**Kick-off: self-inking date stamp**

Small offices, goods-in desks and post rooms date dozens of papers a day. Many still use a loose stamp and an open ink pad, which takes two hands and marks fingers and desks. We want a pocket-size self-inking date stamp: stand it on the paper, press, and it prints the date and inks itself for the next one.

What the buyers ask for:

- **Print:** one line, year-month-day in figures with hyphens, as in ISO 8601. It must fit the 22 x 5 mm date box on common forms, with figures at least 2.5 mm high. Every figure must print in one press, on a single sheet on a flat desk.
- **Dates:** any day, over at least ten years. The user sets the date by finger, without a tool and without handling inked type.
- **Ink:** the user changes the ink supply by hand, without a tool.
- **Size at rest:** no more than 50 mm wide, 32 mm deep and 85 mm high.
- **Mass:** no more than 40 g.
- **Hand force:** no more than 15 N to bring the type to the paper.
- **Abuse:** a 100 N push on the top does no harm, and neither does a fall of 750 mm from a desk to a hard floor.
- **Life:** 50,000 prints, with changes of ink.
- **Surroundings:** offices and stores, 10 to 35 °C, often lying in a drawer.

We plan for 300,000 a year. The stamp will sell in shops for about 3 euros, so parts and assembly together may cost no more than 0.80 euro. That target ranks with the print quality: a good stamp at twice the cost has no market here.

The choice of layout, materials, processes and suppliers is open. Please come back with a design, a check against each point above, and a frank list of what only first samples can settle.

The designer's answer:

**Getting the type from ink to paper**

The type has to rest on ink, leave it, and meet the paper squarely, all in one push of the hand. I could keep the type facing down and slide a pad out from under it. That needs a second moving carriage with its own guides and link, and 0.80 euro leaves little for extra pieces. So the pad stays still, face down above the type, and the type turns over on its way to the paper.

What turns it? A pinion on the type unit and a rack on the frame would do it. With about 2 mm of straight travel at each end and 13.6 mm between, the pinion's pitch radius is 13.6/π = 4.3 mm. But it needs gaps in its teeth for the straight ends, and must be timed at assembly. A fixed pin in a straight track is cheaper, because both can be moulded in.

The pivot can't simply run straight past the pin. A 3 mm rod and a 2.8 mm pin need 2.9 mm between centres. With the pin that far off the line and 8.75 mm away at each end, the unit turns only 180 - 2 x atan(2.9/8.75) = 143°. So the rod's slot bows round the pin at a radius of 3.4 mm and comes back to the middle, which gives the full 180°. The ramps lean 30° and take 6.8 mm above and below the pin. With 1.95 mm straight at each end the stroke is 17.5 mm. The type stands 1.3 mm above the tray's rim at rest, so it is out before it starts to turn.

The cap drives the rod through cross slots in its legs, which let the rod sway. I use a separate steel rod because pivot stubs moulded on the type unit would reach 41 mm across and couldn't pass between side walls 27.8 mm apart.

**A date in four loops**

Rubber bands over a narrow bridge put flat type on the paper. A row takes about 4.85 mm. One band with 31 days would be a 150 mm loop, so the unit would be over 60 mm long and could never turn over inside 85 mm. Two single-digit bands solve that. Months need twelve rows, so all four bands get twelve: the year band covers 2023 to 2034, and the day bands carry ten digits, a hyphen and a blank.

Each band has flat blocks 3.8 mm long, joined by hinges 0.4 mm thick. A rib behind each block lies in every second one of the drum's 15 flutes, so 48° of wheel is one row, and it clicks into a groove in the bridge. The loop is 25 flutes long: two for each row and one for the joint. The type stands 0.9 mm proud and sinks 0.4 mm into the felt, so the ground between figures stays clean.

The discs are 17.5 mm across. Any larger and they soon meet the finger that holds the rod, which leaves them 0.35 mm. The two day wheels face each other, so no disc separates their digits.

**Force in the hand**

The spring has 0.9 mm wire, 13 mm outside and eight active coils. Its rate is 79,000 x 0.9⁴/(8 x 12.1³ x 8) = 0.46 N/mm. From 40 mm free to 30.2 mm fitted gives 4.5 N on the pad, and the full stroke gives 12.5 N. It is then 12.7 mm long, with 3.7 mm left before ten coils of wire touch.

The height follows: deck at 42.8 mm, spring 30.2 mm, roof 2.3 mm, together 75.3 mm.

With no paper under it the type could go 0.6 mm below the foot. Play takes 0.3 mm of that: 0.2 in the cross slots and 0.1 in the cheeks. The paper therefore stops the type 0.3 mm before the cap's legs land on the foot and take the rest of a heavy push.

**Setting and refilling with one hold**

Both jobs need the type off the pad and the cap held still. A button moulded in one leg pushes a barb into a notch in the frame at 5 mm of stroke, where the spring holds it with 6.8 N. The unit has then turned 25°: the discs stand about 1.3 mm out past the frame's side walls, and the inked row tilts toward the back. The next press lets the button spring out.

The pad tray lies on two ledges and leaves at the front or back. Two tongues in the deck, 1.1 mm thick, drop 0.4 mm into its roof. Each presses with about 3 x 2,300 x 0.55 x 0.45/8.2³ = 3.1 N at full lift. I estimate a push of 3 to 4 N to move the tray.

**Materials and making**

Steel side plates 1 mm thick would weigh about 18 g, nearly half the allowance, and would need pins and ledges added. ABS takes the frame, cap, tray and wheels: it is tough in a fall, and the guide pins, tongues and lock are moulded in. The frame needs slides that meet in its window, so the window is drafted both ways from its middle. The cap is pulled upward, with slides for the grained panels and legs. The tray and wheels suit plain moulds.

The carrier and closing cheek are acetal, which runs well on the steel rod and on ABS. The bands are nitrile rubber, pressed and cured round a flat-sided former. The rod is cut from cold-drawn C45 wire, pointed, groove-rolled and zinc plated. C45 wears the groove rolls faster than C10C, but a jammed unit needs its strength. The spring is coiled, plated and baked. The pad is cut from felt strip. Wire, felt and ink are bought as stock; there are no screws.

**Putting it together**

Wheels and bands go on the carrier's axle and bridge, then the closing cheek is pegged and heat-staked. The unit slides into the frame lying level, with its tracks on the pins, and swings upright. Spring and cap follow. A jig holds the cap down while the rod is pushed through until the carrier's finger snaps into its groove. The pad is glued in the tray and inked. With the cap pressed a little, the tray clicks in.

**Check against the brief**

- Size: met, 43 x 28 x 75.3 mm at rest, within 50 x 32 x 85 mm. The discs swing 3.4 mm out past the foot in mid-stroke, so fingers must stay clear.
- Mass: met, about 30 g by calculation, of 40 g allowed.
- Line: met, 19.1 x 3.2 mm in the ISO order, for a box of 22 x 5 mm and figures of at least 2.5 mm. Spacing is uneven: 1.45 mm within a band, 2.65 mm between the day digits, and over 3 mm where a disc lies between.
- Every figure in one press: to be tested. The 0.3 mm reach faces an estimated scatter of 0.27 mm. If figures stay pale, the 0.6 mm of overtravel must grow.
- Dates: met, twelve years, where ten are asked, and every day.
- Setting by finger: to be tested. Band tension is low, and I estimate 0.9 to 3.2 N to click a wide wheel but only 0.4 to 1.2 N for a day wheel. Used type lies about 1 mm below the disc rims, so clean fingers aren't certain.
- Ink change: no tool needed; the push is to be tested. The tongues' 0.05 mm preload is less than moulding scatter, so the 0.4 mm bite does the holding.
- Surroundings: to be tested. The pad isn't sealed and will dry slowly, and the stretched nitrile bands may creep or crack with age.
- Hand force: 12.5 N from the spring, inside 15 N; friction is to be tested.
- 100 N push: at the bottom the legs land and I estimate 25 N stays on the rod, or 12.5 x 6/1.36 = 55 MPa in its groove; to be tested. With the type unit jammed in mid-stroke the rod is off the cap's middle ribs, so the groove sees about 50 x 7/1.36 = 260 MPa. C10C may yield there; cold-drawn C45 yields above 500 MPa. In mid-stroke the guide pins are loaded most when the discs are blocked: the axle is then 12 mm from the rod and 8.6 mm from the pins, so each pin takes 50 x 12/8.6 = 70 N, about 0.83 mm from the wall. At 2.4 mm thick it would see 70 x 0.83/1.36 = 43 MPa, the limit of ABS. At 2.8 mm, in a 3.1 mm track, it sees 70 x 0.83/2.16 = 27 MPa, or about 33 MPa if only an outer disc is blocked and one pin takes 86 N. Discs blocked just as the turn starts are worse. Leaving out friction, the 30° ramps push each end of the rod sideways with 50/tan 30° = 87 N, and the pins are then 6.8 mm from the rod and 5.2 mm from the axle. Each pin takes 87 x 12/5.2 = 200 N and sees 200 x 0.83/2.16 = 77 MPa, which would break it. Holding the discs there takes 2 x 87 x 6.8/5.2 = 228 N, more than a finger gives, but a wedged object might do it. The rod leaves no room for a thicker pin, so before release the frame needs a plastic that stands well over 77 MPa, such as glass-filled PBT, with the tongues and the cost worked out for it. That change isn't in the model yet. This too is to be tested, at 100 N on a unit jammed in mid-stroke and at the start of the turn.
- Fall and 50,000 prints: to be tested. The frame is only about 1.2 mm thick beside the tray, and the corner under the cap's roof is sharp. It must get a radius, like the 0.4 mm in the frame's spring box.
- Cost: not costed, so 0.80 euro isn't shown; parts, moulds and assembly must be priced before release. The moulded-in pins, tongues and lock, the single rod and the absence of screws serve it.

design.py (build123d, millimetres) builds the pieces and their assembly, and ends with product, the parts list, where each made piece names the folder of its shop programs. Its other words: bodies: what moves as one, the first standing still; joins: how the copies of a body hold; joints: a tree, each at 0 in the pose drawn; after: joints that move first; holds_by: the pair that keeps a setting, or hand, or load; stops: copies that meet at the end of a range; loops: pins that close a linkage; followers: pushed along until they touch; springs: their two ends; order: each copy with the way it comes from, and how far; show: about six seconds of the product at work; set: formed after fitting; comes_out: pulls right out; along: threaded on before the wire is fixed; pushed: stays until it is moved on; bends: pressed aside as the other moves; limbs: a latch, tab or flap that bends as part of its piece; yearly: how many are made in a year; spec: the ratings, loads, sizes and flows of such a product; turn: leaves its place by turning; aside: pushed off its place meanwhile.

FILE: design.py
"""Self-inking date stamp: pressing the cap turns a band unit over, from the ink pad to the paper."""
import math
import random
import statistics
from functools import cache

from build123d import *


PLAY = 0.2  # of moulded running fits
DRAFT = 0.6
ROOT_R = 0.4  # of inside corners
LEAD_IN = 0.3
SLIT = 1  # round a sprung tongue

# Flip: the pivot rod runs down a cam slot that bows round a fixed guide pin
STROKE = 17.5
TYPE_REACH = 9.2  # from the pivot to the printing face
OVERTRAVEL = 0.6  # 0.3 goes in the rod's play, so that the type can reach 0.3 beyond the foot
RISE = 0.4  # the pad stops the return; the cam slots go on this far, and stop it when the tray is out
PIVOT_Z = STROKE + TYPE_REACH - OVERTRAVEL
GUIDE_Z = PIVOT_Z - STROKE / 2
GUIDE_D, GUIDE_L = 2.8, 1.4  # as thick as the passing rod allows, for a push on a jammed unit
TRACK_W = 3.1  # for the guide pin
CAM_BOW, CAM_ANGLE, CAM_PLAY = 3.4, 30, 0.6
SLOT_W = 3.2  # of the rod's holes, the cross slots and the ends of the cam slots
ROD_D, ROD_L, ROD_LEAD, GROOVE_D, GROOVE_W = SLOT_W - PLAY, 41, 0.5, 2.4, 1.4  # its ends lie sunk in the cap's legs

# Frame
FOOT_W, FOOT_D, FOOT_T, FOOT_EDGE = 43, 28, 2.8, 1.2
FOOT_BOW, FOOT_CORNER, OPENING_D = 115, 3.5, 21.2
VENT_X, VENT_W, VENT_L = 18.5, 1.8, 8  # a slot in the foot beside each wall
FRAME_W, FRAME_D, FRAME_H, FRAME_BOW, FRAME_CORNER = 33, 22.6, 53.5, 230, 1
GAP_W = 27.8  # between the side walls
WINDOW_W, LEDGE_Z, DECK_Z = 29.6, 34, 41.3
DECK_T, BOX_WALL = 1.5, 1.5
RAIL_Y, RAIL_W, RAIL_H = 7.2, 2, 1  # the cap's ribs run outside these rails
TONGUE_X, TONGUE_W, TONGUE_L, TONGUE_T, TONGUE_TIP = 10.3, 5, 8.2, 1.1, 1.8  # two detents for the tray
DETENT_R, DETENT_BITE, DETENT_PRELOAD = 1.2, 0.4, 0.05
KEY_L, KEY_H = 5, 1.3  # lugs that stop the runners of a tray that is upside down

# Cap; with no paper under the type, its legs land on the foot
LEG_Z = FOOT_T + STROKE
CAP_W, CAP_D, CAP_H, CAP_DRAFT = 42.3, 28.4, 55, 1.3  # its back is like its front
CAP_BOW, CAP_CORNER, CAP_EDGE, ARCH_R = 95, 3.5, 2, 130
CAP_WALL, RIB_T = 2, 0.9
CAP_PLAY, RIB_PLAY = 0.15, 0.1  # a side, with the cap right down; the draft adds to it as the cap rises
CUTOUT_W, CUTOUT_H, CUTOUT_DRAFT, CUTOUT_CORNER, CUTOUT_BEVEL = 32, 29.3, 1.4, 1.8, 0.35
MOUTH_BEVEL, MOUTH_L = 0.8, 1.6  # inside the cut-out: it pushes a tray home that stands out
DISH_Z, DISH_R, DISH_DEPTH = 42.5, 43, 1
PANEL_W, GRAIN_PITCH, GRAIN_L, GRAIN_W, GRAIN_H, GRAIN_DRAFT = 32.6, 1.35, 1.1, 0.4, 0.12, 20
GRAIN_ROWS, DISH_GRAIN_L, DISH_RIM = (27, 18), 0.6, 0.05  # the grain is finer in the dish, and fades at its rim

# Lock for setting the date and changing the pad: a flush button in one leg, whose barb goes into a notch in the frame
LOCKED = 5  # of the stroke: the wheels stand out at the front, where a finger's push loads the barb; the chosen row shows at the back, and the tray is free
LOCK_Z, LOCK_L, LOCK_W, BUTTON_H, STEM_X, STEM_SLIT = 12.5, 22, 12, 6, 20.2, 2
BARB_H, BARB_PLAY, NOTCH_W, NOTCH_H, NOTCH_RAMP = 3, 0.4, 3, 6, 2.4

# Return spring
SPRING_D, SPRING_WIRE, SPRING_COILS, SPRING_FREE, SPRING_FITTED = 13, 0.9, 8, 40, 30.2
SPRING_Z = DECK_Z + DECK_T
BOSS_D, BOSS_H, BOSS_WALL, BOSS_LEAD = 10.6, 4, 1.1, 0.5

# Pad tray
TRAY_W, TRAY_D, TRAY_H, TRAY_CORNER = 27.2, 20.8, DECK_Z - LEDGE_Z - PLAY, 0.6
RUNNER_W, RUNNER_H = WINDOW_W - 2 * PLAY, 2
TRAY_WALL, TRAY_RIB_Y = 1.2, 8
PAD_W, PAD_D, PAD_T, PAD_CORNER = 24.5, 17.4, 5, 1  # the spring sinks the type 0.4 into it, under half of the relief

# Band unit, about the pivot
AXLE_DROP = 12
WHEEL_D, DISC_T, TEETH, TOOTH_H = 17.5, 1, 60, 0.35
WIDE_L, NARROW_L, WHEEL_GAP = 7.4, 3.6, 0.1
BORE_D, HUB_D, RIM_D, DRUM_D, FLUTES, FLUTE_R, FLUTE_H = 4, 6, 8.2, 11.4, 15, 1, 0.6
SPAN = 2 * WIDE_L + 2 * NARROW_L + 5 * WHEEL_GAP  # between the cheeks
CHEEK_T, CHEEK_TIP_T, CHEEK_W, CHEEK_WAIST, CHEEK_TIP_R = 2.4, 1.8, 9, 3, 3.4
TRACK_FLOOR = GAP_W / 2 - GUIDE_L - PLAY - SPAN / 2
YEAR_W, MONTH_W, DAY_W = 6.2, 6.1, 2.4
BAND_T, RELIEF, BLOCK_L, JOINT_L, JOINT_RIBS = 1.1, 0.9, 3.8, 1.5, 3
WEB_T = 0.4  # of the hinges between the type blocks, which are about 1 long
DRIVE_R, DRIVE_H = 0.9, 0.35  # a rib behind each block: it lies in every second flute of the drum, and clicks into the bridge
LOOP_R = 5.5  # a band is drawn as moulded, 0.4 into its drum, which stretches it by 2.5%, to the pitch of two flutes
BRIDGE_Z = TYPE_REACH - RELIEF - BAND_T
BRIDGE_W, BRIDGE_T, BRIDGE_H, BRIDGE_EDGE = BLOCK_L + 1, 1.4, 5.1, 0.5  # a T in section, whose flat takes one block
CATCH_Z, CATCH_T, CATCH_W, NOSE_W = -1.8, 1.1, 2.4, GROOVE_W - 2 * PLAY  # a finger under the rod, whose nose snaps into its groove
TENON_H, STAKE_W, STAKE_H, PEG_D, PEG_L = 3, 3, 0.7, 2, 3.5
TENON_Z = BRIDGE_Z - BRIDGE_T - TENON_H / 2

# The raised type is the printing face. Its strokes run through points "xy" of a grid of 4 by 8.
TYPE_W, TYPE_H, TYPE_LINE, TYPE_BEND, TYPE_PITCH, TYPE_DRAFT = 0.9, 2.9, 0.3, 0.4, 1.45, 12
STROKES = {"0": "04 08 48 40 00 05", "1": "30 38, 16 38", "2": "06 08 48 45 00, 00 40", "3": "06 08 48 44 14, 14 44 40 00 02",
           "4": "30 38, 38 02, 02 42", "5": "48 08, 08 04, 05 45 40 00 02", "6": "46 48 08 00 40 45 05", "7": "08 48, 48 10",
           "8": "06 08 48 44 04 02, 06 04 44 40 00 02", "9": "02 00 40 48 08 03 43", "-": "04 44"}
# Rows of each band, from its joint down the front
YEARS = "2034 2033 2032 2031 2030 2029 2028 2027 2026 2025 2024 2023".split()
MONTHS = "-12- -11- -10- -09- -08- -07- -06- -05- -04- -03- -02- -01-".split()
DIGITS = "5 4 3 2 1 0 - _ 9 8 7 6".split()
YEAR, MONTH, TENS, UNITS = "2025", "-12-", "8", "9"  # the rows on the bridge


def tan(degrees):
    return math.tan(math.radians(degrees))


DISH_CENTRE = (CAP_D / 2 - DISH_Z * tan(CAP_DRAFT) + DISH_R - DISH_DEPTH, DISH_Z + DISH_R * tan(CAP_DRAFT))
UP = (Align.CENTER, Align.CENTER, Align.MIN)
STANDING, HANGING = (Align.CENTER, Align.MIN), (Align.CENTER, Align.MAX)


def barrel(width, depth, bow, corner):
    """A plan with straight sides and a bowed front and back."""
    with BuildSketch() as plan:
        Rectangle(width, 2 * depth)
        for side in (1, -1):
            with Locations((0, side * (depth / 2 - bow))):
                Circle(bow, mode=Mode.INTERSECT)
        fillet(plan.vertices(), corner)
    return plan.sketch


def spring_boss():
    with BuildPart() as boss:
        with BuildSketch(Plane.XZ) as wall:
            with Locations(((BOSS_D - BOSS_WALL) / 2, 0)):
                Trapezoid(BOSS_WALL, BOSS_H, 90 - DRAFT, align=STANDING)
            chamfer(wall.vertices().group_by(Axis.Y)[-1].sort_by(Axis.X)[-1], BOSS_LEAD)
        revolve(axis=Axis.Z)
    return boss.part


def window():
    """The room between the side walls and for the tray, drafted from its middle to front and back."""
    with BuildPart() as room:
        with BuildSketch(Plane.XZ):
            Rectangle(GAP_W, 2 * DECK_Z)
            with Locations((0, LEDGE_Z)):
                Rectangle(WINDOW_W, DECK_Z - LEDGE_Z, align=STANDING)
        extrude(amount=FOOT_D)
        draft(room.faces().filter_by(Plane.XZ, reverse=True), Plane.XZ, -DRAFT)
        mirror(about=Plane.XZ)
    return room.part


def cam_slot():
    """Loose in the bow; straight and close at both ends, so that the type meets pad and paper squarely."""
    ramp = CAM_BOW / math.sin(math.radians(CAM_ANGLE))
    with BuildSketch(Plane.YZ) as slot:
        with BuildLine():
            FilletPolyline((0, GUIDE_Z + ramp), (ramp * tan(CAM_ANGLE), GUIDE_Z), (0, GUIDE_Z - ramp), radius=CAM_BOW)
            offset(amount=(ROD_D + CAM_PLAY) / 2)
        make_face()
        for start, end in ((GUIDE_Z + ramp, PIVOT_Z + RISE - PLAY / 2), (GUIDE_Z - ramp, PIVOT_Z - STROKE - PLAY / 2)):
            SlotCenterPoint((0, (start + end) / 2), (0, end), SLOT_W)
    return slot.sketch


def lock_notches():
    """One in each side wall, as the cap goes on either way round; the sloping floor throws out a barb that is held in while stamping"""
    with BuildPart() as notches:
        with BuildSketch(Plane.XZ) as notch:
            with Locations((GAP_W / 2, LEG_Z + LOCK_Z + LOCK_L - LOCKED)):
                Rectangle(FOOT_W, NOTCH_H, align=(Align.MIN, Align.MAX))
            chamfer(notch.vertices().group_by(Axis.X)[0].sort_by(Axis.Y)[0], NOTCH_RAMP)
        extrude(amount=NOTCH_W / 2, both=True)
        mirror(about=Plane.YZ)
    return notches.part


def make_frame():
    with BuildPart() as frame:
        with BuildSketch():
            add(barrel(FRAME_W, FRAME_D, FRAME_BOW, FRAME_CORNER))
            with GridLocations(0, 2 * RAIL_Y - RAIL_W, 1, 2):
                Rectangle(FRAME_W + 2 * RAIL_H, RAIL_W)
        extrude(amount=FRAME_H)
        draft(frame.faces().filter_by(Plane.XY, reverse=True), Plane.XY, DRAFT)
        # spring box
        inset = 2 * (BOX_WALL + FRAME_H * tan(DRAFT))
        with BuildSketch(Plane.XY.offset(FRAME_H)):
            add(barrel(FRAME_W - inset, FRAME_D - inset, FRAME_BOW, FRAME_CORNER))
        extrude(amount=SPRING_Z - FRAME_H, taper=DRAFT, mode=Mode.SUBTRACT)
        fillet(frame.edges(Select.LAST).group_by(Axis.Z)[0], ROOT_R)
        with Locations((0, 0, SPRING_Z)):
            add(spring_boss())
        add(window(), mode=Mode.SUBTRACT)
        with Locations((0, 0, DECK_Z - KEY_H)), GridLocations(GAP_W + BOX_WALL, 0, 2, 1):
            Box(BOX_WALL, KEY_L, KEY_H + PLAY, align=UP)
        # foot
        with BuildPart():
            with BuildSketch():
                add(barrel(FOOT_W, FOOT_D, FOOT_BOW, FOOT_CORNER))
            extrude(amount=FOOT_T, taper=DRAFT)
            fillet(edges().group_by(Axis.Z)[-1], FOOT_EDGE)
            add(window() & Box(FOOT_W, OPENING_D, 4 * FOOT_T, mode=Mode.PRIVATE), mode=Mode.SUBTRACT)
            with BuildSketch(), GridLocations(2 * VENT_X, 0, 2, 1):
                RectangleRounded(VENT_W, VENT_L, ROOT_R)
            extrude(amount=FOOT_T, taper=DRAFT, mode=Mode.SUBTRACT)
        extrude(cam_slot(), amount=FOOT_W, both=True, mode=Mode.SUBTRACT)
        for side in (1, -1):
            with Locations(Plane((side * (GAP_W / 2 - GUIDE_L), 0, GUIDE_Z), z_dir=(side, 0, 0))):
                Cylinder(GUIDE_D / 2, GUIDE_L + 1, align=UP)
        add(lock_notches(), mode=Mode.SUBTRACT)
        # two sprung tongues in the deck, each with a detent under its tip
        for x in (TONGUE_X, -TONGUE_X):
            with BuildSketch(Plane.XY.offset(DECK_Z)), Locations((x, TONGUE_L)):
                Rectangle(TONGUE_W + 2 * SLIT, TONGUE_L + TONGUE_TIP + SLIT, align=HANGING)
                Rectangle(TONGUE_W, TONGUE_L + TONGUE_TIP, align=HANGING, mode=Mode.SUBTRACT)
            extrude(amount=DECK_T, mode=Mode.SUBTRACT)
            with Locations((x, TONGUE_L, DECK_Z + TONGUE_T)):
                Box(TONGUE_W, TONGUE_L + TONGUE_TIP, DECK_T, align=(*HANGING, Align.MIN), mode=Mode.SUBTRACT)
            with BuildSketch(Plane.YZ.offset(x)):
                with Locations((0, LEDGE_Z + TRAY_H - DETENT_BITE - DETENT_PRELOAD + DETENT_R)):
                    Circle(DETENT_R)
                split(bisect_by=Plane.XZ.offset(-DECK_Z - PLAY))
            extrude(amount=TONGUE_W / 2, both=True)
    return frame.part


def cross_slot():
    """The rod moves sideways in it as it rounds the guide pin; it serves with the cap on either way round"""
    with BuildSketch(Plane.YZ) as slot:
        with Locations((0, PIVOT_Z - LEG_Z + PLAY / 2)):
            SlotCenterToCenter(2 * CAM_BOW + CAM_PLAY, SLOT_W)
    return slot.sketch


def lock_relief():
    """It frees a button on two thin stems, and leaves a piece of the middle rib behind it as the barb. The return spring's load
    on the barb bends the stems inward and keeps it in its notch; a press on the cap lets it spring out"""
    with BuildPart() as relief:
        with BuildSketch(Plane.YZ.offset(FRAME_W / 2 - PLAY)) as slits:
            with Locations((0, LOCK_Z)):
                Rectangle(LOCK_W + 2 * SLIT, LOCK_L + SLIT, align=STANDING)
                Rectangle(LOCK_W, LOCK_L, align=STANDING, mode=Mode.SUBTRACT)
                Rectangle(STEM_SLIT, LOCK_L - BARB_H, align=STANDING)
            fillet(slits.vertices(), ROOT_R)
        extrude(amount=CAP_W)
        with BuildSketch(Plane.YZ.offset(STEM_X)), Locations((0, LOCK_Z)):
            Rectangle(LOCK_W + SLIT, LOCK_L - BUTTON_H, align=STANDING)
        extrude(amount=CAP_W)
    return relief.part


def ridge(length):
    """Half of it lies in the wall."""
    with BuildPart() as raised:
        with BuildSketch(Plane.XY.offset(-GRAIN_H)):
            Rectangle(GRAIN_W, length)
        extrude(amount=2 * GRAIN_H, taper=GRAIN_DRAFT)
    return raised.part


def grain(shell):
    """The grip of the front panel, up over its rounded edge: short ridges that lie every way, between two fine borders."""
    def top(x):
        return CAP_H - ARCH_R + math.sqrt(ARCH_R ** 2 - x * x)

    def on_panel(x, z):
        point, normal = shell.find_intersection_points(Axis((x, -CAP_D, z), (0, 1, 0)))[0]
        return Plane(point, x_dir=Vector(0, 0, 1).cross(normal), z_dir=normal)

    scatter, coarse, fine, foot = random.Random(1), ridge(GRAIN_L), ridge(DISH_GRAIN_L), CUTOUT_H + GRAIN_PITCH
    ridges = [on_panel(x, (top(x) - CAP_EDGE + foot) / 2) * ridge(top(x) - CAP_EDGE - foot) for x in (-PANEL_W / 2, PANEL_W / 2)]
    for spot in HexLocations(GRAIN_PITCH / 2, *GRAIN_ROWS):
        x, z = spot.position.X, spot.position.Y + (CUTOUT_H + CAP_H) / 2
        oval = math.sqrt((x * x / CAP_BOW + (z - DISH_Z) ** 2 / DISH_R) / (2 * DISH_DEPTH))  # 1 on the dish's rim
        if foot - GRAIN_L / 2 < z < top(x) - GRAIN_L / 2 and abs(oval - 1) > DISH_RIM:
            ridges.append(on_panel(x, z) * Rot(Z=scatter.uniform(0, 180)) * (fine if oval < 1 else coarse))
    return ridges


def arch(radius):
    with BuildSketch(Plane.XZ) as top:
        with Locations((0, CAP_H - ARCH_R)):
            Circle(radius)
    return top.sketch


def make_cap():
    fit, rib_fit = (play - FOOT_T * tan(DRAFT) for play in (CAP_PLAY, RIB_PLAY))  # from the frame's plan to the cap's mouth
    seat_z = SPRING_Z + SPRING_FITTED - LEG_Z
    with BuildPart() as room:
        with BuildSketch():
            add(barrel(CAP_W - 2 * CAP_WALL, FRAME_D + 2 * fit, FRAME_BOW, CAP_CORNER - CAP_WALL))
            # four guide ribs, and two middle ones that bear on the rod at both ends of the stroke
            with GridLocations(FRAME_W + 2 * (rib_fit + CAP_WALL), 2 * (RAIL_Y + fit) + RIB_T, 2, 2):
                Rectangle(2 * CAP_WALL, RIB_T, mode=Mode.SUBTRACT)
            with GridLocations(FRAME_W + 2 * (BARB_PLAY + CAP_WALL), 0, 2, 1):
                Rectangle(2 * CAP_WALL, RIB_T, mode=Mode.SUBTRACT)
        extrude(amount=seat_z)
        draft(room.faces().filter_by(Plane.XY, reverse=True), Plane.XY, DRAFT)
        extrude(arch(ARCH_R - CAP_WALL), amount=CAP_D, both=True, mode=Mode.INTERSECT)
        with Locations(Location((0, 0, seat_z), (180, 0, 0))):
            add(spring_boss(), mode=Mode.SUBTRACT)
    with BuildPart() as cap:
        with BuildSketch():
            add(barrel(CAP_W, CAP_D, CAP_BOW, CAP_CORNER))
        extrude(amount=CAP_H + 1, taper=CAP_DRAFT)
        extrude(arch(ARCH_R), amount=CAP_D, both=True, mode=Mode.INTERSECT)
        fillet(cap.faces().sort_by(Axis.Z)[-1].edges(), CAP_EDGE)
        # finger dishes
        with BuildSketch(Plane.YZ):
            with Locations(DISH_CENTRE, (-DISH_CENTRE[0], DISH_CENTRE[1])):
                Circle(DISH_R)
        extrude(amount=CAP_W, both=True, mode=Mode.SUBTRACT)
        ridges = grain(cap.part)
        # cut-out between the legs
        with BuildSketch(Plane.XZ) as cutout:
            Trapezoid(CUTOUT_W, CUTOUT_H, 90 - CUTOUT_DRAFT, align=STANDING)
            fillet(cutout.vertices().group_by(Axis.Y)[-1], CUTOUT_CORNER)
        extrude(amount=CAP_D, both=True, mode=Mode.SUBTRACT)
        rim = [e for e in cap.edges(Select.LAST) if abs(e.center().Y) > FRAME_D / 2 and e.center().Z > 1 and abs(e.center().X) < CUTOUT_W / 2]
        chamfer(rim, CUTOUT_BEVEL)
        add(room.part, mode=Mode.SUBTRACT)
        lintels = [f for f in cap.faces().filter_by(Plane.XY) if abs(f.center().Z - CUTOUT_H) < PLAY]
        for lintel in lintels:
            chamfer(min(lintel.edges(), key=lambda e: abs(e.center().X) + abs(e.center().Y)), MOUTH_BEVEL, MOUTH_L, reference=lintel)
        extrude(cross_slot(), amount=CAP_W, both=True, mode=Mode.SUBTRACT)
        add(lock_relief(), mode=Mode.SUBTRACT)
        add([Rot(Z=turn) * one for one in ridges for turn in (0, 180)])
    return cap.part


def make_tray():
    with BuildPart() as tray:
        with BuildSketch():
            add(barrel(TRAY_W, TRAY_D, FRAME_BOW, TRAY_CORNER))
        extrude(amount=TRAY_H, taper=DRAFT)
        with BuildSketch():
            add(barrel(RUNNER_W, TRAY_D, FRAME_BOW, TRAY_CORNER))
        extrude(amount=RUNNER_H, taper=DRAFT)
        with BuildSketch(), GridLocations(0, 2 * TRAY_RIB_Y, 1, 2):
            Rectangle(RUNNER_W, TRAY_WALL)
        extrude(amount=TRAY_H - KEY_H - PLAY, taper=DRAFT)
        with BuildSketch():
            add(barrel(TRAY_W - 2 * TRAY_WALL, TRAY_D - 2 * TRAY_WALL, FRAME_BOW, TRAY_CORNER))
        extrude(amount=TRAY_H - TRAY_WALL, taper=DRAFT, mode=Mode.SUBTRACT)
        fillet(tray.edges(Select.LAST).group_by(Axis.Z)[-1], ROOT_R)
        # notches for the detents
        with Locations((0, 0, TRAY_H - DETENT_BITE + DETENT_R)), GridLocations(2 * TONGUE_X, 0, 2, 1):
            Cylinder(DETENT_R, TONGUE_W + 3 * PLAY, rotation=(0, 90, 0), mode=Mode.SUBTRACT)
    return tray.part


def make_ink_pad():
    with BuildPart() as pad:
        with BuildSketch():
            RectangleRounded(PAD_W, PAD_D, PAD_CORNER)
        extrude(amount=PAD_T)
    return pad.part


def cheek():
    """The right-hand cheek, with the guide pin's track in its outer face."""
    inner, tip = SPAN / 2, -AXLE_DROP - CHEEK_TIP_R
    with BuildPart() as plate:
        with BuildSketch(Plane.YZ.offset(inner)):
            with BuildLine() as outline:
                Polyline((-CHEEK_TIP_R, -AXLE_DROP), (-CHEEK_W / 2, -CHEEK_WAIST), (-BRIDGE_W / 2 - BRIDGE_EDGE, BRIDGE_Z),
                         (BRIDGE_W / 2 + BRIDGE_EDGE, BRIDGE_Z), (CHEEK_W / 2, -CHEEK_WAIST), (CHEEK_TIP_R, -AXLE_DROP))
                fillet(outline.vertices().group_by(Axis.Y)[-1], BRIDGE_EDGE)
                CenterArc((0, -AXLE_DROP), CHEEK_TIP_R, 180, 180)
            make_face()
            Circle(SLOT_W / 2, mode=Mode.SUBTRACT)
        extrude(amount=CHEEK_T)
        with BuildSketch(Plane.XZ):
            Polygon((inner + CHEEK_TIP_T, tip), (inner + CHEEK_T + 1, tip), (inner + CHEEK_T + 1, -CHEEK_WAIST), (inner + CHEEK_T, -CHEEK_WAIST), align=None)
        extrude(amount=CHEEK_W, both=True, mode=Mode.SUBTRACT)
        with BuildSketch(Plane.YZ.offset(inner + TRACK_FLOOR)):
            Rectangle(TRACK_W, -tip + 1, align=HANGING)
        extrude(amount=CHEEK_T, mode=Mode.SUBTRACT)
    return plate.part


def staked_tenon():
    """Upset with heat, it fills the closing cheek's mortise and spreads into a sunk head"""
    with BuildPart(Plane.YZ.offset(SPAN / 2)) as tenon:
        with Locations((0, TENON_Z)):
            Box(BRIDGE_T + PLAY, TENON_H + PLAY, CHEEK_T - STAKE_H, align=UP)
        with Locations((0, TENON_Z, CHEEK_T - STAKE_H)):
            Box(STAKE_W, TENON_H + PLAY, STAKE_H - PLAY / 2, align=UP)
    return tenon.part

def make_carrier():
    """The left cheek, the bridge that backs the type, and the axle of the wheels."""
    with BuildPart() as carrier:
        add(cheek(), rotation=(0, 0, 180))
        with BuildSketch(Plane.YZ) as bridge:
            with Locations((0, BRIDGE_Z)):
                Rectangle(BRIDGE_W, BRIDGE_T, align=HANGING)
                fillet(bridge.vertices().group_by(Axis.Y)[-1], BRIDGE_EDGE)
                Rectangle(BRIDGE_T, BRIDGE_H, align=HANGING)
            with Locations((0, BRIDGE_Z + DRIVE_R - DRIVE_H)):  # holds the chosen row in line
                Circle(DRIVE_R, mode=Mode.SUBTRACT)
            with Locations((0, -AXLE_DROP)):
                Circle((BORE_D - PLAY) / 2)
        extrude(amount=SPAN / 2, both=True)
        # the catch that keeps the rod in
        with BuildSketch(Plane.XZ), Locations((NOSE_W / 2, CATCH_Z)):
            Rectangle((SPAN + NOSE_W) / 2, CATCH_T, align=Align.MAX)
            Rectangle(NOSE_W, -CATCH_Z - GROOVE_D / 2, align=(Align.MAX, Align.MIN))
        extrude(amount=CATCH_W / 2, both=True)
        # the axle is cored from both sides
        with BuildSketch(Plane.XZ.offset(BRIDGE_T / 2)):
            with Locations((-PEG_L / 2 - 0.5, -AXLE_DROP)):
                SlotOverall(SPAN - PEG_L - 2, BRIDGE_T)
        flute = extrude(amount=BORE_D / 2, mode=Mode.SUBTRACT)
        mirror(flute, Plane.XZ, mode=Mode.SUBTRACT)
        # tenon and socket for the closing cheek
        add(staked_tenon())
        with Locations(Plane.YZ.offset(SPAN / 2)), Locations((0, -AXLE_DROP)):
            Hole(PEG_D / 2, PEG_L + 0.5)
    return carrier.part


def make_closing_cheek():
    with BuildPart() as closing:
        add(cheek())
        with Locations(Plane.YZ.offset(SPAN / 2)):  # mortise, room for the staked head, and peg
            with Locations((0, TENON_Z)):
                Box(BRIDGE_T + PLAY, TENON_H + PLAY, CHEEK_T, align=UP, mode=Mode.SUBTRACT)
            with Locations((0, TENON_Z, CHEEK_T - STAKE_H)):
                Box(STAKE_W + PLAY, TENON_H + PLAY, STAKE_H, align=UP, mode=Mode.SUBTRACT)
            with Locations((0, -AXLE_DROP, -PEG_L)):
                Cylinder((PEG_D - PLAY / 2) / 2, PEG_L, align=UP)
        chamfer(closing.edges().sort_by(Axis.X)[0], LEAD_IN)
    return closing.part


def wheel(length):
    """A serrated thumb disc, and a fluted drum that drives the ribs of its band."""
    with BuildPart() as part:
        with BuildSketch():
            Polygon(*[Vector(WHEEL_D / 2 - TOOTH_H * (k % 2), 0).rotate(Axis.Z, 180 * k / TEETH) for k in range(2 * TEETH)], align=None)
        extrude(amount=DISC_T)
        with BuildSketch(Plane.XY.offset(DISC_T)):
            Circle(DRUM_D / 2)
            with PolarLocations(DRUM_D / 2 - FLUTE_H + FLUTE_R, FLUTES):
                Circle(FLUTE_R, mode=Mode.SUBTRACT)
            Circle(RIM_D / 2, mode=Mode.SUBTRACT)
            Circle(HUB_D / 2)
        extrude(amount=length - DISC_T)
        draft(part.faces().filter_by_position(Axis.Z, DISC_T, length, (False, False)), Plane.XY.offset(DISC_T), DRAFT)
        with BuildSketch(Plane.XZ), Locations((DRUM_D / 2, length)):  # leads the band on
            RegularPolygon(LEAD_IN + PLAY, 4)
        revolve(axis=Axis.Z, mode=Mode.SUBTRACT)
        Hole(BORE_D / 2)
    return part.part


def make_wide_wheel():
    return wheel(WIDE_L)


def make_narrow_wheel():
    return wheel(NARROW_L)


@cache
def figure(mark):
    """One raised character with sloping shoulders, mirrored so that it prints the right way round."""
    with BuildPart() as raised:
        for stroke in STROKES[mark].split(","):
            points = [((int(x) / 4 - 0.5) * TYPE_W, (0.5 - int(y) / 8) * TYPE_H) for x, y in stroke.split()]
            with BuildLine(mode=Mode.PRIVATE) as line:
                FilletPolyline(points, radius=TYPE_BEND) if len(points) > 2 else Line(points)
            for edge in line.edges():
                with BuildSketch(Plane(edge @ 0, x_dir=Vector(0, 0, 1).cross(edge % 0), z_dir=edge % 0)):
                    Trapezoid(TYPE_LINE + 2 * RELIEF * tan(TYPE_DRAFT), RELIEF, 90 - TYPE_DRAFT, align=STANDING)
                sweep(path=edge)
    return raised.part


@cache
def type_block(width, row):
    with BuildPart() as block:
        with BuildSketch(Plane.YZ):
            with Locations((0, DRIVE_R - DRIVE_H)):
                Circle(DRIVE_R)
            split(bisect_by=Plane.XZ, keep=Keep.TOP)
            Rectangle(BLOCK_L, BAND_T, align=STANDING)
        extrude(amount=width / 2, both=True)
        for k, mark in enumerate(row.strip("_")):
            with Locations(((k - (len(row) - 1) / 2) * TYPE_PITCH, 0, BAND_T)):
                add(figure(mark))
    return block.part


def joint(width):
    with BuildPart() as ribbed:
        Box(width, JOINT_L, 2 * WEB_T, align=UP)
        with GridLocations(0, (JOINT_L - TYPE_LINE) / (JOINT_RIBS - 1), 1, JOINT_RIBS):
            Box(width, TYPE_LINE, BAND_T, align=UP)
    return ribbed.part


def band_path():
    """The line of the hinges, over the bridge and round the drum."""
    corner = Vector(BRIDGE_W / 2 - BRIDGE_EDGE, BRIDGE_Z - BRIDGE_EDGE + AXLE_DROP)
    lean = math.asin((LOOP_R - BRIDGE_EDGE) / corner.length) - math.atan2(corner.X, corner.Y)
    y, z = LOOP_R * math.cos(lean), LOOP_R * math.sin(lean) - AXLE_DROP
    edge = y - (BRIDGE_Z - z) * math.tan(lean)
    with BuildLine(Plane.YZ) as path:
        FilletPolyline((y, z), (edge, BRIDGE_Z), (-edge, BRIDGE_Z), (-y, z), radius=BRIDGE_EDGE)
        ThreePointArc((-y, z), (0, -AXLE_DROP - LOOP_R), (y, z))
    return Wire(path.edges())


def band_flats(rows, chosen):
    """The plane and length of each block, with the chosen row on top, and last of the joint. A row takes two flutes, and the joint one."""
    path, flats = band_path(), []
    top, flute = path.param_at_point((0, 0, BRIDGE_Z)), 1 / (2 * len(rows) + 1)
    for row, length in [(k, BLOCK_L) for k in range(len(rows))] + [(-3 / 4, JOINT_L)]:
        middle = top + 2 * flute * (row - rows.index(chosen))
        start, end = (path @ ((middle + way * length / 2 / path.length) % 1) for way in (-1, 1))
        flats.append((Plane((start + end) / 2, x_dir=(1, 0, 0), z_dir=(end - start).cross(Vector(1, 0, 0))), length))
    return flats


def band_inside(flats):
    return Face(Wire.make_polygon([flat.origin + flat.y_dir * way * length / 2 for flat, length in flats for way in (1, -1)]))


def band(width, rows, chosen):
    """Twelve like, flat type blocks on thin hinges, which do all the bending: a block lies flat on the bridge, with a hinge over each edge."""
    flats = band_flats(rows, chosen)
    *blocks, last = [flat for flat, _ in flats]
    with BuildPart() as loop:
        extrude(Face(band_inside(flats).outer_wire().offset_2d(WEB_T)), amount=width / 2, both=True)
        extrude(band_inside(flats), amount=width, both=True, mode=Mode.SUBTRACT)
        add([flat * type_block(width, row) for flat, row in zip(blocks, rows)])
        add(last * joint(width))
    return loop.part


def make_year_band():
    return band(YEAR_W, YEARS, YEAR)


def make_month_band():
    return band(MONTH_W, MONTHS, MONTH)


def make_tens_band():
    return band(DAY_W, DIGITS, TENS)


def make_units_band():
    return band(DAY_W, DIGITS, UNITS)


def make_pivot_rod():
    """A plain pin, alike at both ends; the carrier's catch holds it by the groove in its middle."""
    with BuildPart() as rod:
        Cylinder(ROD_D / 2, ROD_L)
        chamfer(rod.edges().filter_by(GeomType.CIRCLE), ROD_LEAD)
        Cylinder(ROD_D / 2, GROOVE_W, mode=Mode.SUBTRACT)
        Cylinder(GROOVE_D / 2, GROOVE_W)
    return rod.part


def make_spring():
    with BuildPart() as spring:
        Cylinder(SPRING_D / 2, SPRING_FITTED, align=UP)
        Hole(SPRING_D / 2 - SPRING_WIRE)
    return spring.part


def mesh_angle(rows, chosen):
    """The middle of the ribs that lie round the drum; a flute is set there."""
    return statistics.mean(math.degrees(math.atan2(flat.z_dir.Y, -flat.z_dir.Z)) for flat, _ in band_flats(rows, chosen)[:-1] if flat.z_dir.Z < 0)


# Places along the axle: the outer face of each disc, and the middle of each band
AXLE_Z = PIVOT_Z - AXLE_DROP
DISC_X = [WHEEL_GAP - SPAN / 2 + k * (WIDE_L + WHEEL_GAP) for k in range(3)] + [SPAN / 2 - WHEEL_GAP]
WIDE_MID, NARROW_MID = (DISC_T + WIDE_L + WHEEL_GAP) / 2, (DISC_T + NARROW_L + WHEEL_GAP / 2) / 2

if __name__ == "__main__":
    wide_wheel, narrow_wheel = make_wide_wheel(), make_narrow_wheel()
    assembly = Compound(children=[
        Location() * make_frame(),  # Frame-1
        Location((0, 0, LEG_Z)) * make_cap(),  # Cap-1
        Location((0, 0, SPRING_Z)) * make_spring(),  # Spring-1
        Location((0, 0, LEDGE_Z)) * make_tray(),  # Tray-1
        Location((0, 0, LEDGE_Z + TRAY_H - TRAY_WALL - PAD_T)) * make_ink_pad(),  # Ink pad-1
        Location((0, 0, PIVOT_Z)) * make_carrier(),  # Carrier-1
        Location((0, 0, PIVOT_Z)) * make_closing_cheek(),  # Closing cheek-1
        Location((0, 0, PIVOT_Z), (0, 90, 0)) * make_pivot_rod(),  # Pivot rod-1
        Location((DISC_X[0], 0, AXLE_Z), (0, 90, mesh_angle(YEARS, YEAR))) * wide_wheel,  # Wide wheel-1
        Location((DISC_X[1], 0, AXLE_Z), (0, 90, mesh_angle(MONTHS, MONTH))) * wide_wheel,  # Wide wheel-2
        Location((DISC_X[2], 0, AXLE_Z), (0, 90, mesh_angle(DIGITS, TENS))) * narrow_wheel,  # Narrow wheel-1
        Location((DISC_X[3], 0, AXLE_Z), (0, -90, 180 - mesh_angle(DIGITS, UNITS))) * narrow_wheel,  # Narrow wheel-2
        Location((DISC_X[0] + WIDE_MID, 0, PIVOT_Z)) * make_year_band(),  # Year band-1
        Location((DISC_X[1] + WIDE_MID, 0, PIVOT_Z)) * make_month_band(),  # Month band-1
        Location((DISC_X[2] + NARROW_MID, 0, PIVOT_Z)) * make_tens_band(),  # Tens band-1
        Location((DISC_X[3] - NARROW_MID, 0, PIVOT_Z)) * make_units_band(),  # Units band-1
    ])

DARK, IVORY, GREY = "#0c1528 plastic", "#ecebdf plastic", "#c9cbd2 rubber"
WHEELS = {"year": "Wide wheel-1", "month": "Wide wheel-2", "tens": "Narrow wheel-1", "units": "Narrow wheel-2"}
BANDS = {name: f"{name.title()} band-1" for name in WHEELS}
CLEAR = 2  # from here to LOCKED the type is clear of pad and tray, so that tray and wheels can be moved
ROW = 2 * 360 / FLUTES  # a wheel's turn from one row to the next
LOCK_ANGLE = 4.5  # the button meets the frame's rails
DETENTS = {"left detent": -TONGUE_X, "right detent": TONGUE_X}

product = {
    "name": "Self-inking date stamp",
    "yearly": 300000,
    "pieces": {
        "Frame": {"folder": "frame", "material": "ABS", "finish": IVORY},
        "Cap": {"folder": "cap", "material": "ABS", "finish": DARK},
        "Spring": {"folder": "spring", "material": "spring steel", "finish": "zinc steel"},
        "Tray": {"folder": "tray", "material": "ABS", "finish": DARK},
        "Ink pad": {"folder": "ink_pad", "material": "felt", "finish": "black felt"},
        "Carrier": {"folder": "carrier", "material": "acetal (POM)", "finish": DARK, "set": True},
        "Closing cheek": {"folder": "closing_cheek", "material": "acetal (POM)", "finish": DARK},
        # The rod's black is the passivation of its zinc coat
        "Pivot rod": {"folder": "pivot_rod", "material": "cold-drawn steel C45", "finish": "blackened steel"},
        "Wide wheel": {"folder": "wide_wheel", "material": "ABS", "finish": IVORY},
        "Narrow wheel": {"folder": "narrow_wheel", "material": "ABS", "finish": IVORY},
        # The tens and units bands are one part in two settings; each is moulded as it lies
        **{f"{name.title()} band": {"folder": f"{name}_band", "material": "rubber NBR", "finish": GREY} for name in WHEELS},
    },
    "bodies": {
        "frame": ["Frame-1"],
        "cap": ["Cap-1"],
        "rod": ["Pivot rod-1"],
        "carrier": ["Carrier-1", "Closing cheek-1", *BANDS.values()],
        "tray": ["Tray-1", "Ink pad-1"],
        **{f"{name} wheel": [copy] for name, copy in WHEELS.items()},
    },
    "joins": [["Carrier-1", "Closing cheek-1", "stake"], ["Ink pad-1", "Tray-1", "glue"]],
    "joints": [
        {"name": "press", "type": "slide", "on": "frame", "moves": "cap", "at": [0, 0, PIVOT_Z], "axis": [0, 0, -1], "range": [-RISE, STROKE]},
        {"name": "sway", "type": "slide", "on": "cap", "moves": "rod", "at": [0, 0, PIVOT_Z], "axis": [0, 1, 0], "range": [-CAM_PLAY / 2, CAM_BOW + CAM_PLAY / 2]},
        {"name": "flip", "type": "hinge", "on": "rod", "moves": "carrier", "at": [0, 0, PIVOT_Z], "axis": [-1, 0, 0], "range": [-2, 182]},
        {"name": "tray", "type": "slide", "on": "frame", "moves": "tray", "at": [0, 0, LEDGE_Z], "axis": [0, -1, 0], "range": [-FRAME_D, FRAME_D],
         "after": {"press": CLEAR}, "comes_out": True, "holds_by": ["Frame-1", "Tray-1"]},
        *[{"name": name, "type": "hinge", "on": "carrier", "moves": f"{name} wheel", "at": [x, 0, AXLE_Z], "axis": [1, 0, 0],
           "after": {"press": CLEAR}, "holds_by": [BANDS[name], WHEELS[name]]} for name, x in zip(WHEELS, DISC_X)],
    ],
    "loops": [{"type": "slot", "between": ["carrier", "frame"], "at": [0, 0, GUIDE_Z], "axis": [1, 0, 0], "along": [0, 0, 1]}],
    "bends": [[BANDS[name], WHEELS[name]] for name in WHEELS],
    "limbs": [
        *[{"name": name, "of": "Frame-1", "at": [x, TONGUE_L, DECK_Z + TONGUE_T / 2], "axis": [-1, 0, 0], "range": [0, 4],
           "box": [[x - (TONGUE_W + SLIT) / 2, -TONGUE_TIP - SLIT / 2, DECK_Z - 1], [x + (TONGUE_W + SLIT) / 2, TONGUE_L, SPRING_Z + 1]]} for name, x in DETENTS.items()],
        {"name": "lock", "of": "Cap-1", "at": [(CAP_W / 2 - CAP_WALL + STEM_X) / 2, 0, LEG_Z + LOCK_Z], "axis": [0, -1, 0], "range": [0, LOCK_ANGLE], "after": {"press": LOCKED},
         "box": [[GAP_W / 2, -(LOCK_W + SLIT) / 2, LOCK_Z], [CAP_W / 2, (LOCK_W + SLIT) / 2, LOCK_Z + LOCK_L + SLIT / 2]]},
    ],
    "followers": [{"joint": "sway", "between": ["Pivot rod-1", "Frame-1"], "pushed": True},
                  *[{"joint": name, "between": [name, "Tray-1"], "toward": -1} for name in DETENTS]],
    "stops": [{"joint": "press", "at": -RISE, "between": ["Pivot rod-1", "Frame-1"]}, {"joint": "press", "at": STROKE, "between": ["Cap-1", "Frame-1"]}],
    "springs": [{"copy": "Spring-1", "from": ["frame", [0, 0, SPRING_Z]], "to": ["cap", [0, 0, SPRING_Z + SPRING_FITTED]]}],
    "order": [
        {"put": ["Frame-1"]},
        {"group": "band unit", "steps": [
            {"put": ["Carrier-1"]},
            *[{"put": [copy], "from": [1, 0, 0], "travel": 30} for copy in (
                WHEELS["year"], BANDS["year"], WHEELS["month"], BANDS["month"], WHEELS["tens"], BANDS["tens"], BANDS["units"], WHEELS["units"], "Closing cheek-1")]]},
        {"put": ["@band unit"], "turn": {"at": [0, 0, GUIDE_Z], "axis": [1, 0, 0], "angle": 90}, "from": [0, -1, 0], "travel": 35},
        {"put": ["Spring-1"], "from": [0, 0, 1], "travel": 20},
        {"put": ["Cap-1"], "from": [0, 0, 1], "travel": 60},
        # A jig holds the cap down against the spring until the rod is in
        {"put": ["Pivot rod-1"], "from": [1, 0, 0], "travel": 45},
        {"group": "pad", "steps": [{"put": ["Tray-1"]}, {"put": ["Ink pad-1"], "from": [0, 0, -1], "travel": 10}]},
        {"put": ["@pad"], "from": [0, -1, 0], "travel": 30,
         "aside": {copy: [0, 0, -CLEAR] for copy in ("Cap-1", "lock", "Pivot rod-1", "Carrier-1", "Closing cheek-1", *WHEELS.values(), *BANDS.values())}},
    ],
    "show": [{"move": {"press": STROKE}, "seconds": 2.4}, {"move": {"press": LOCKED}, "seconds": 1.4}, {"move": {"lock": LOCK_ANGLE}, "seconds": 0.3},
             {"move": {"year": ROW, "month": -ROW, "tens": ROW, "units": -ROW}, "seconds": 0.8}, {"move": {"press": LOCKED + 1, "lock": 0}, "seconds": 0.3}, {"move": {"press": 0}, "seconds": 1}],
    "spec": {"size": [FOOT_W, FOOT_D, LEG_Z + CAP_H], "grams": 30, "drop_mm": 750, "loads": [{"joint": "press", "newtons": 100}],
             "work": [{"drive": "press", "by": "hand", "out": "flip", "travel": 180}]},
}
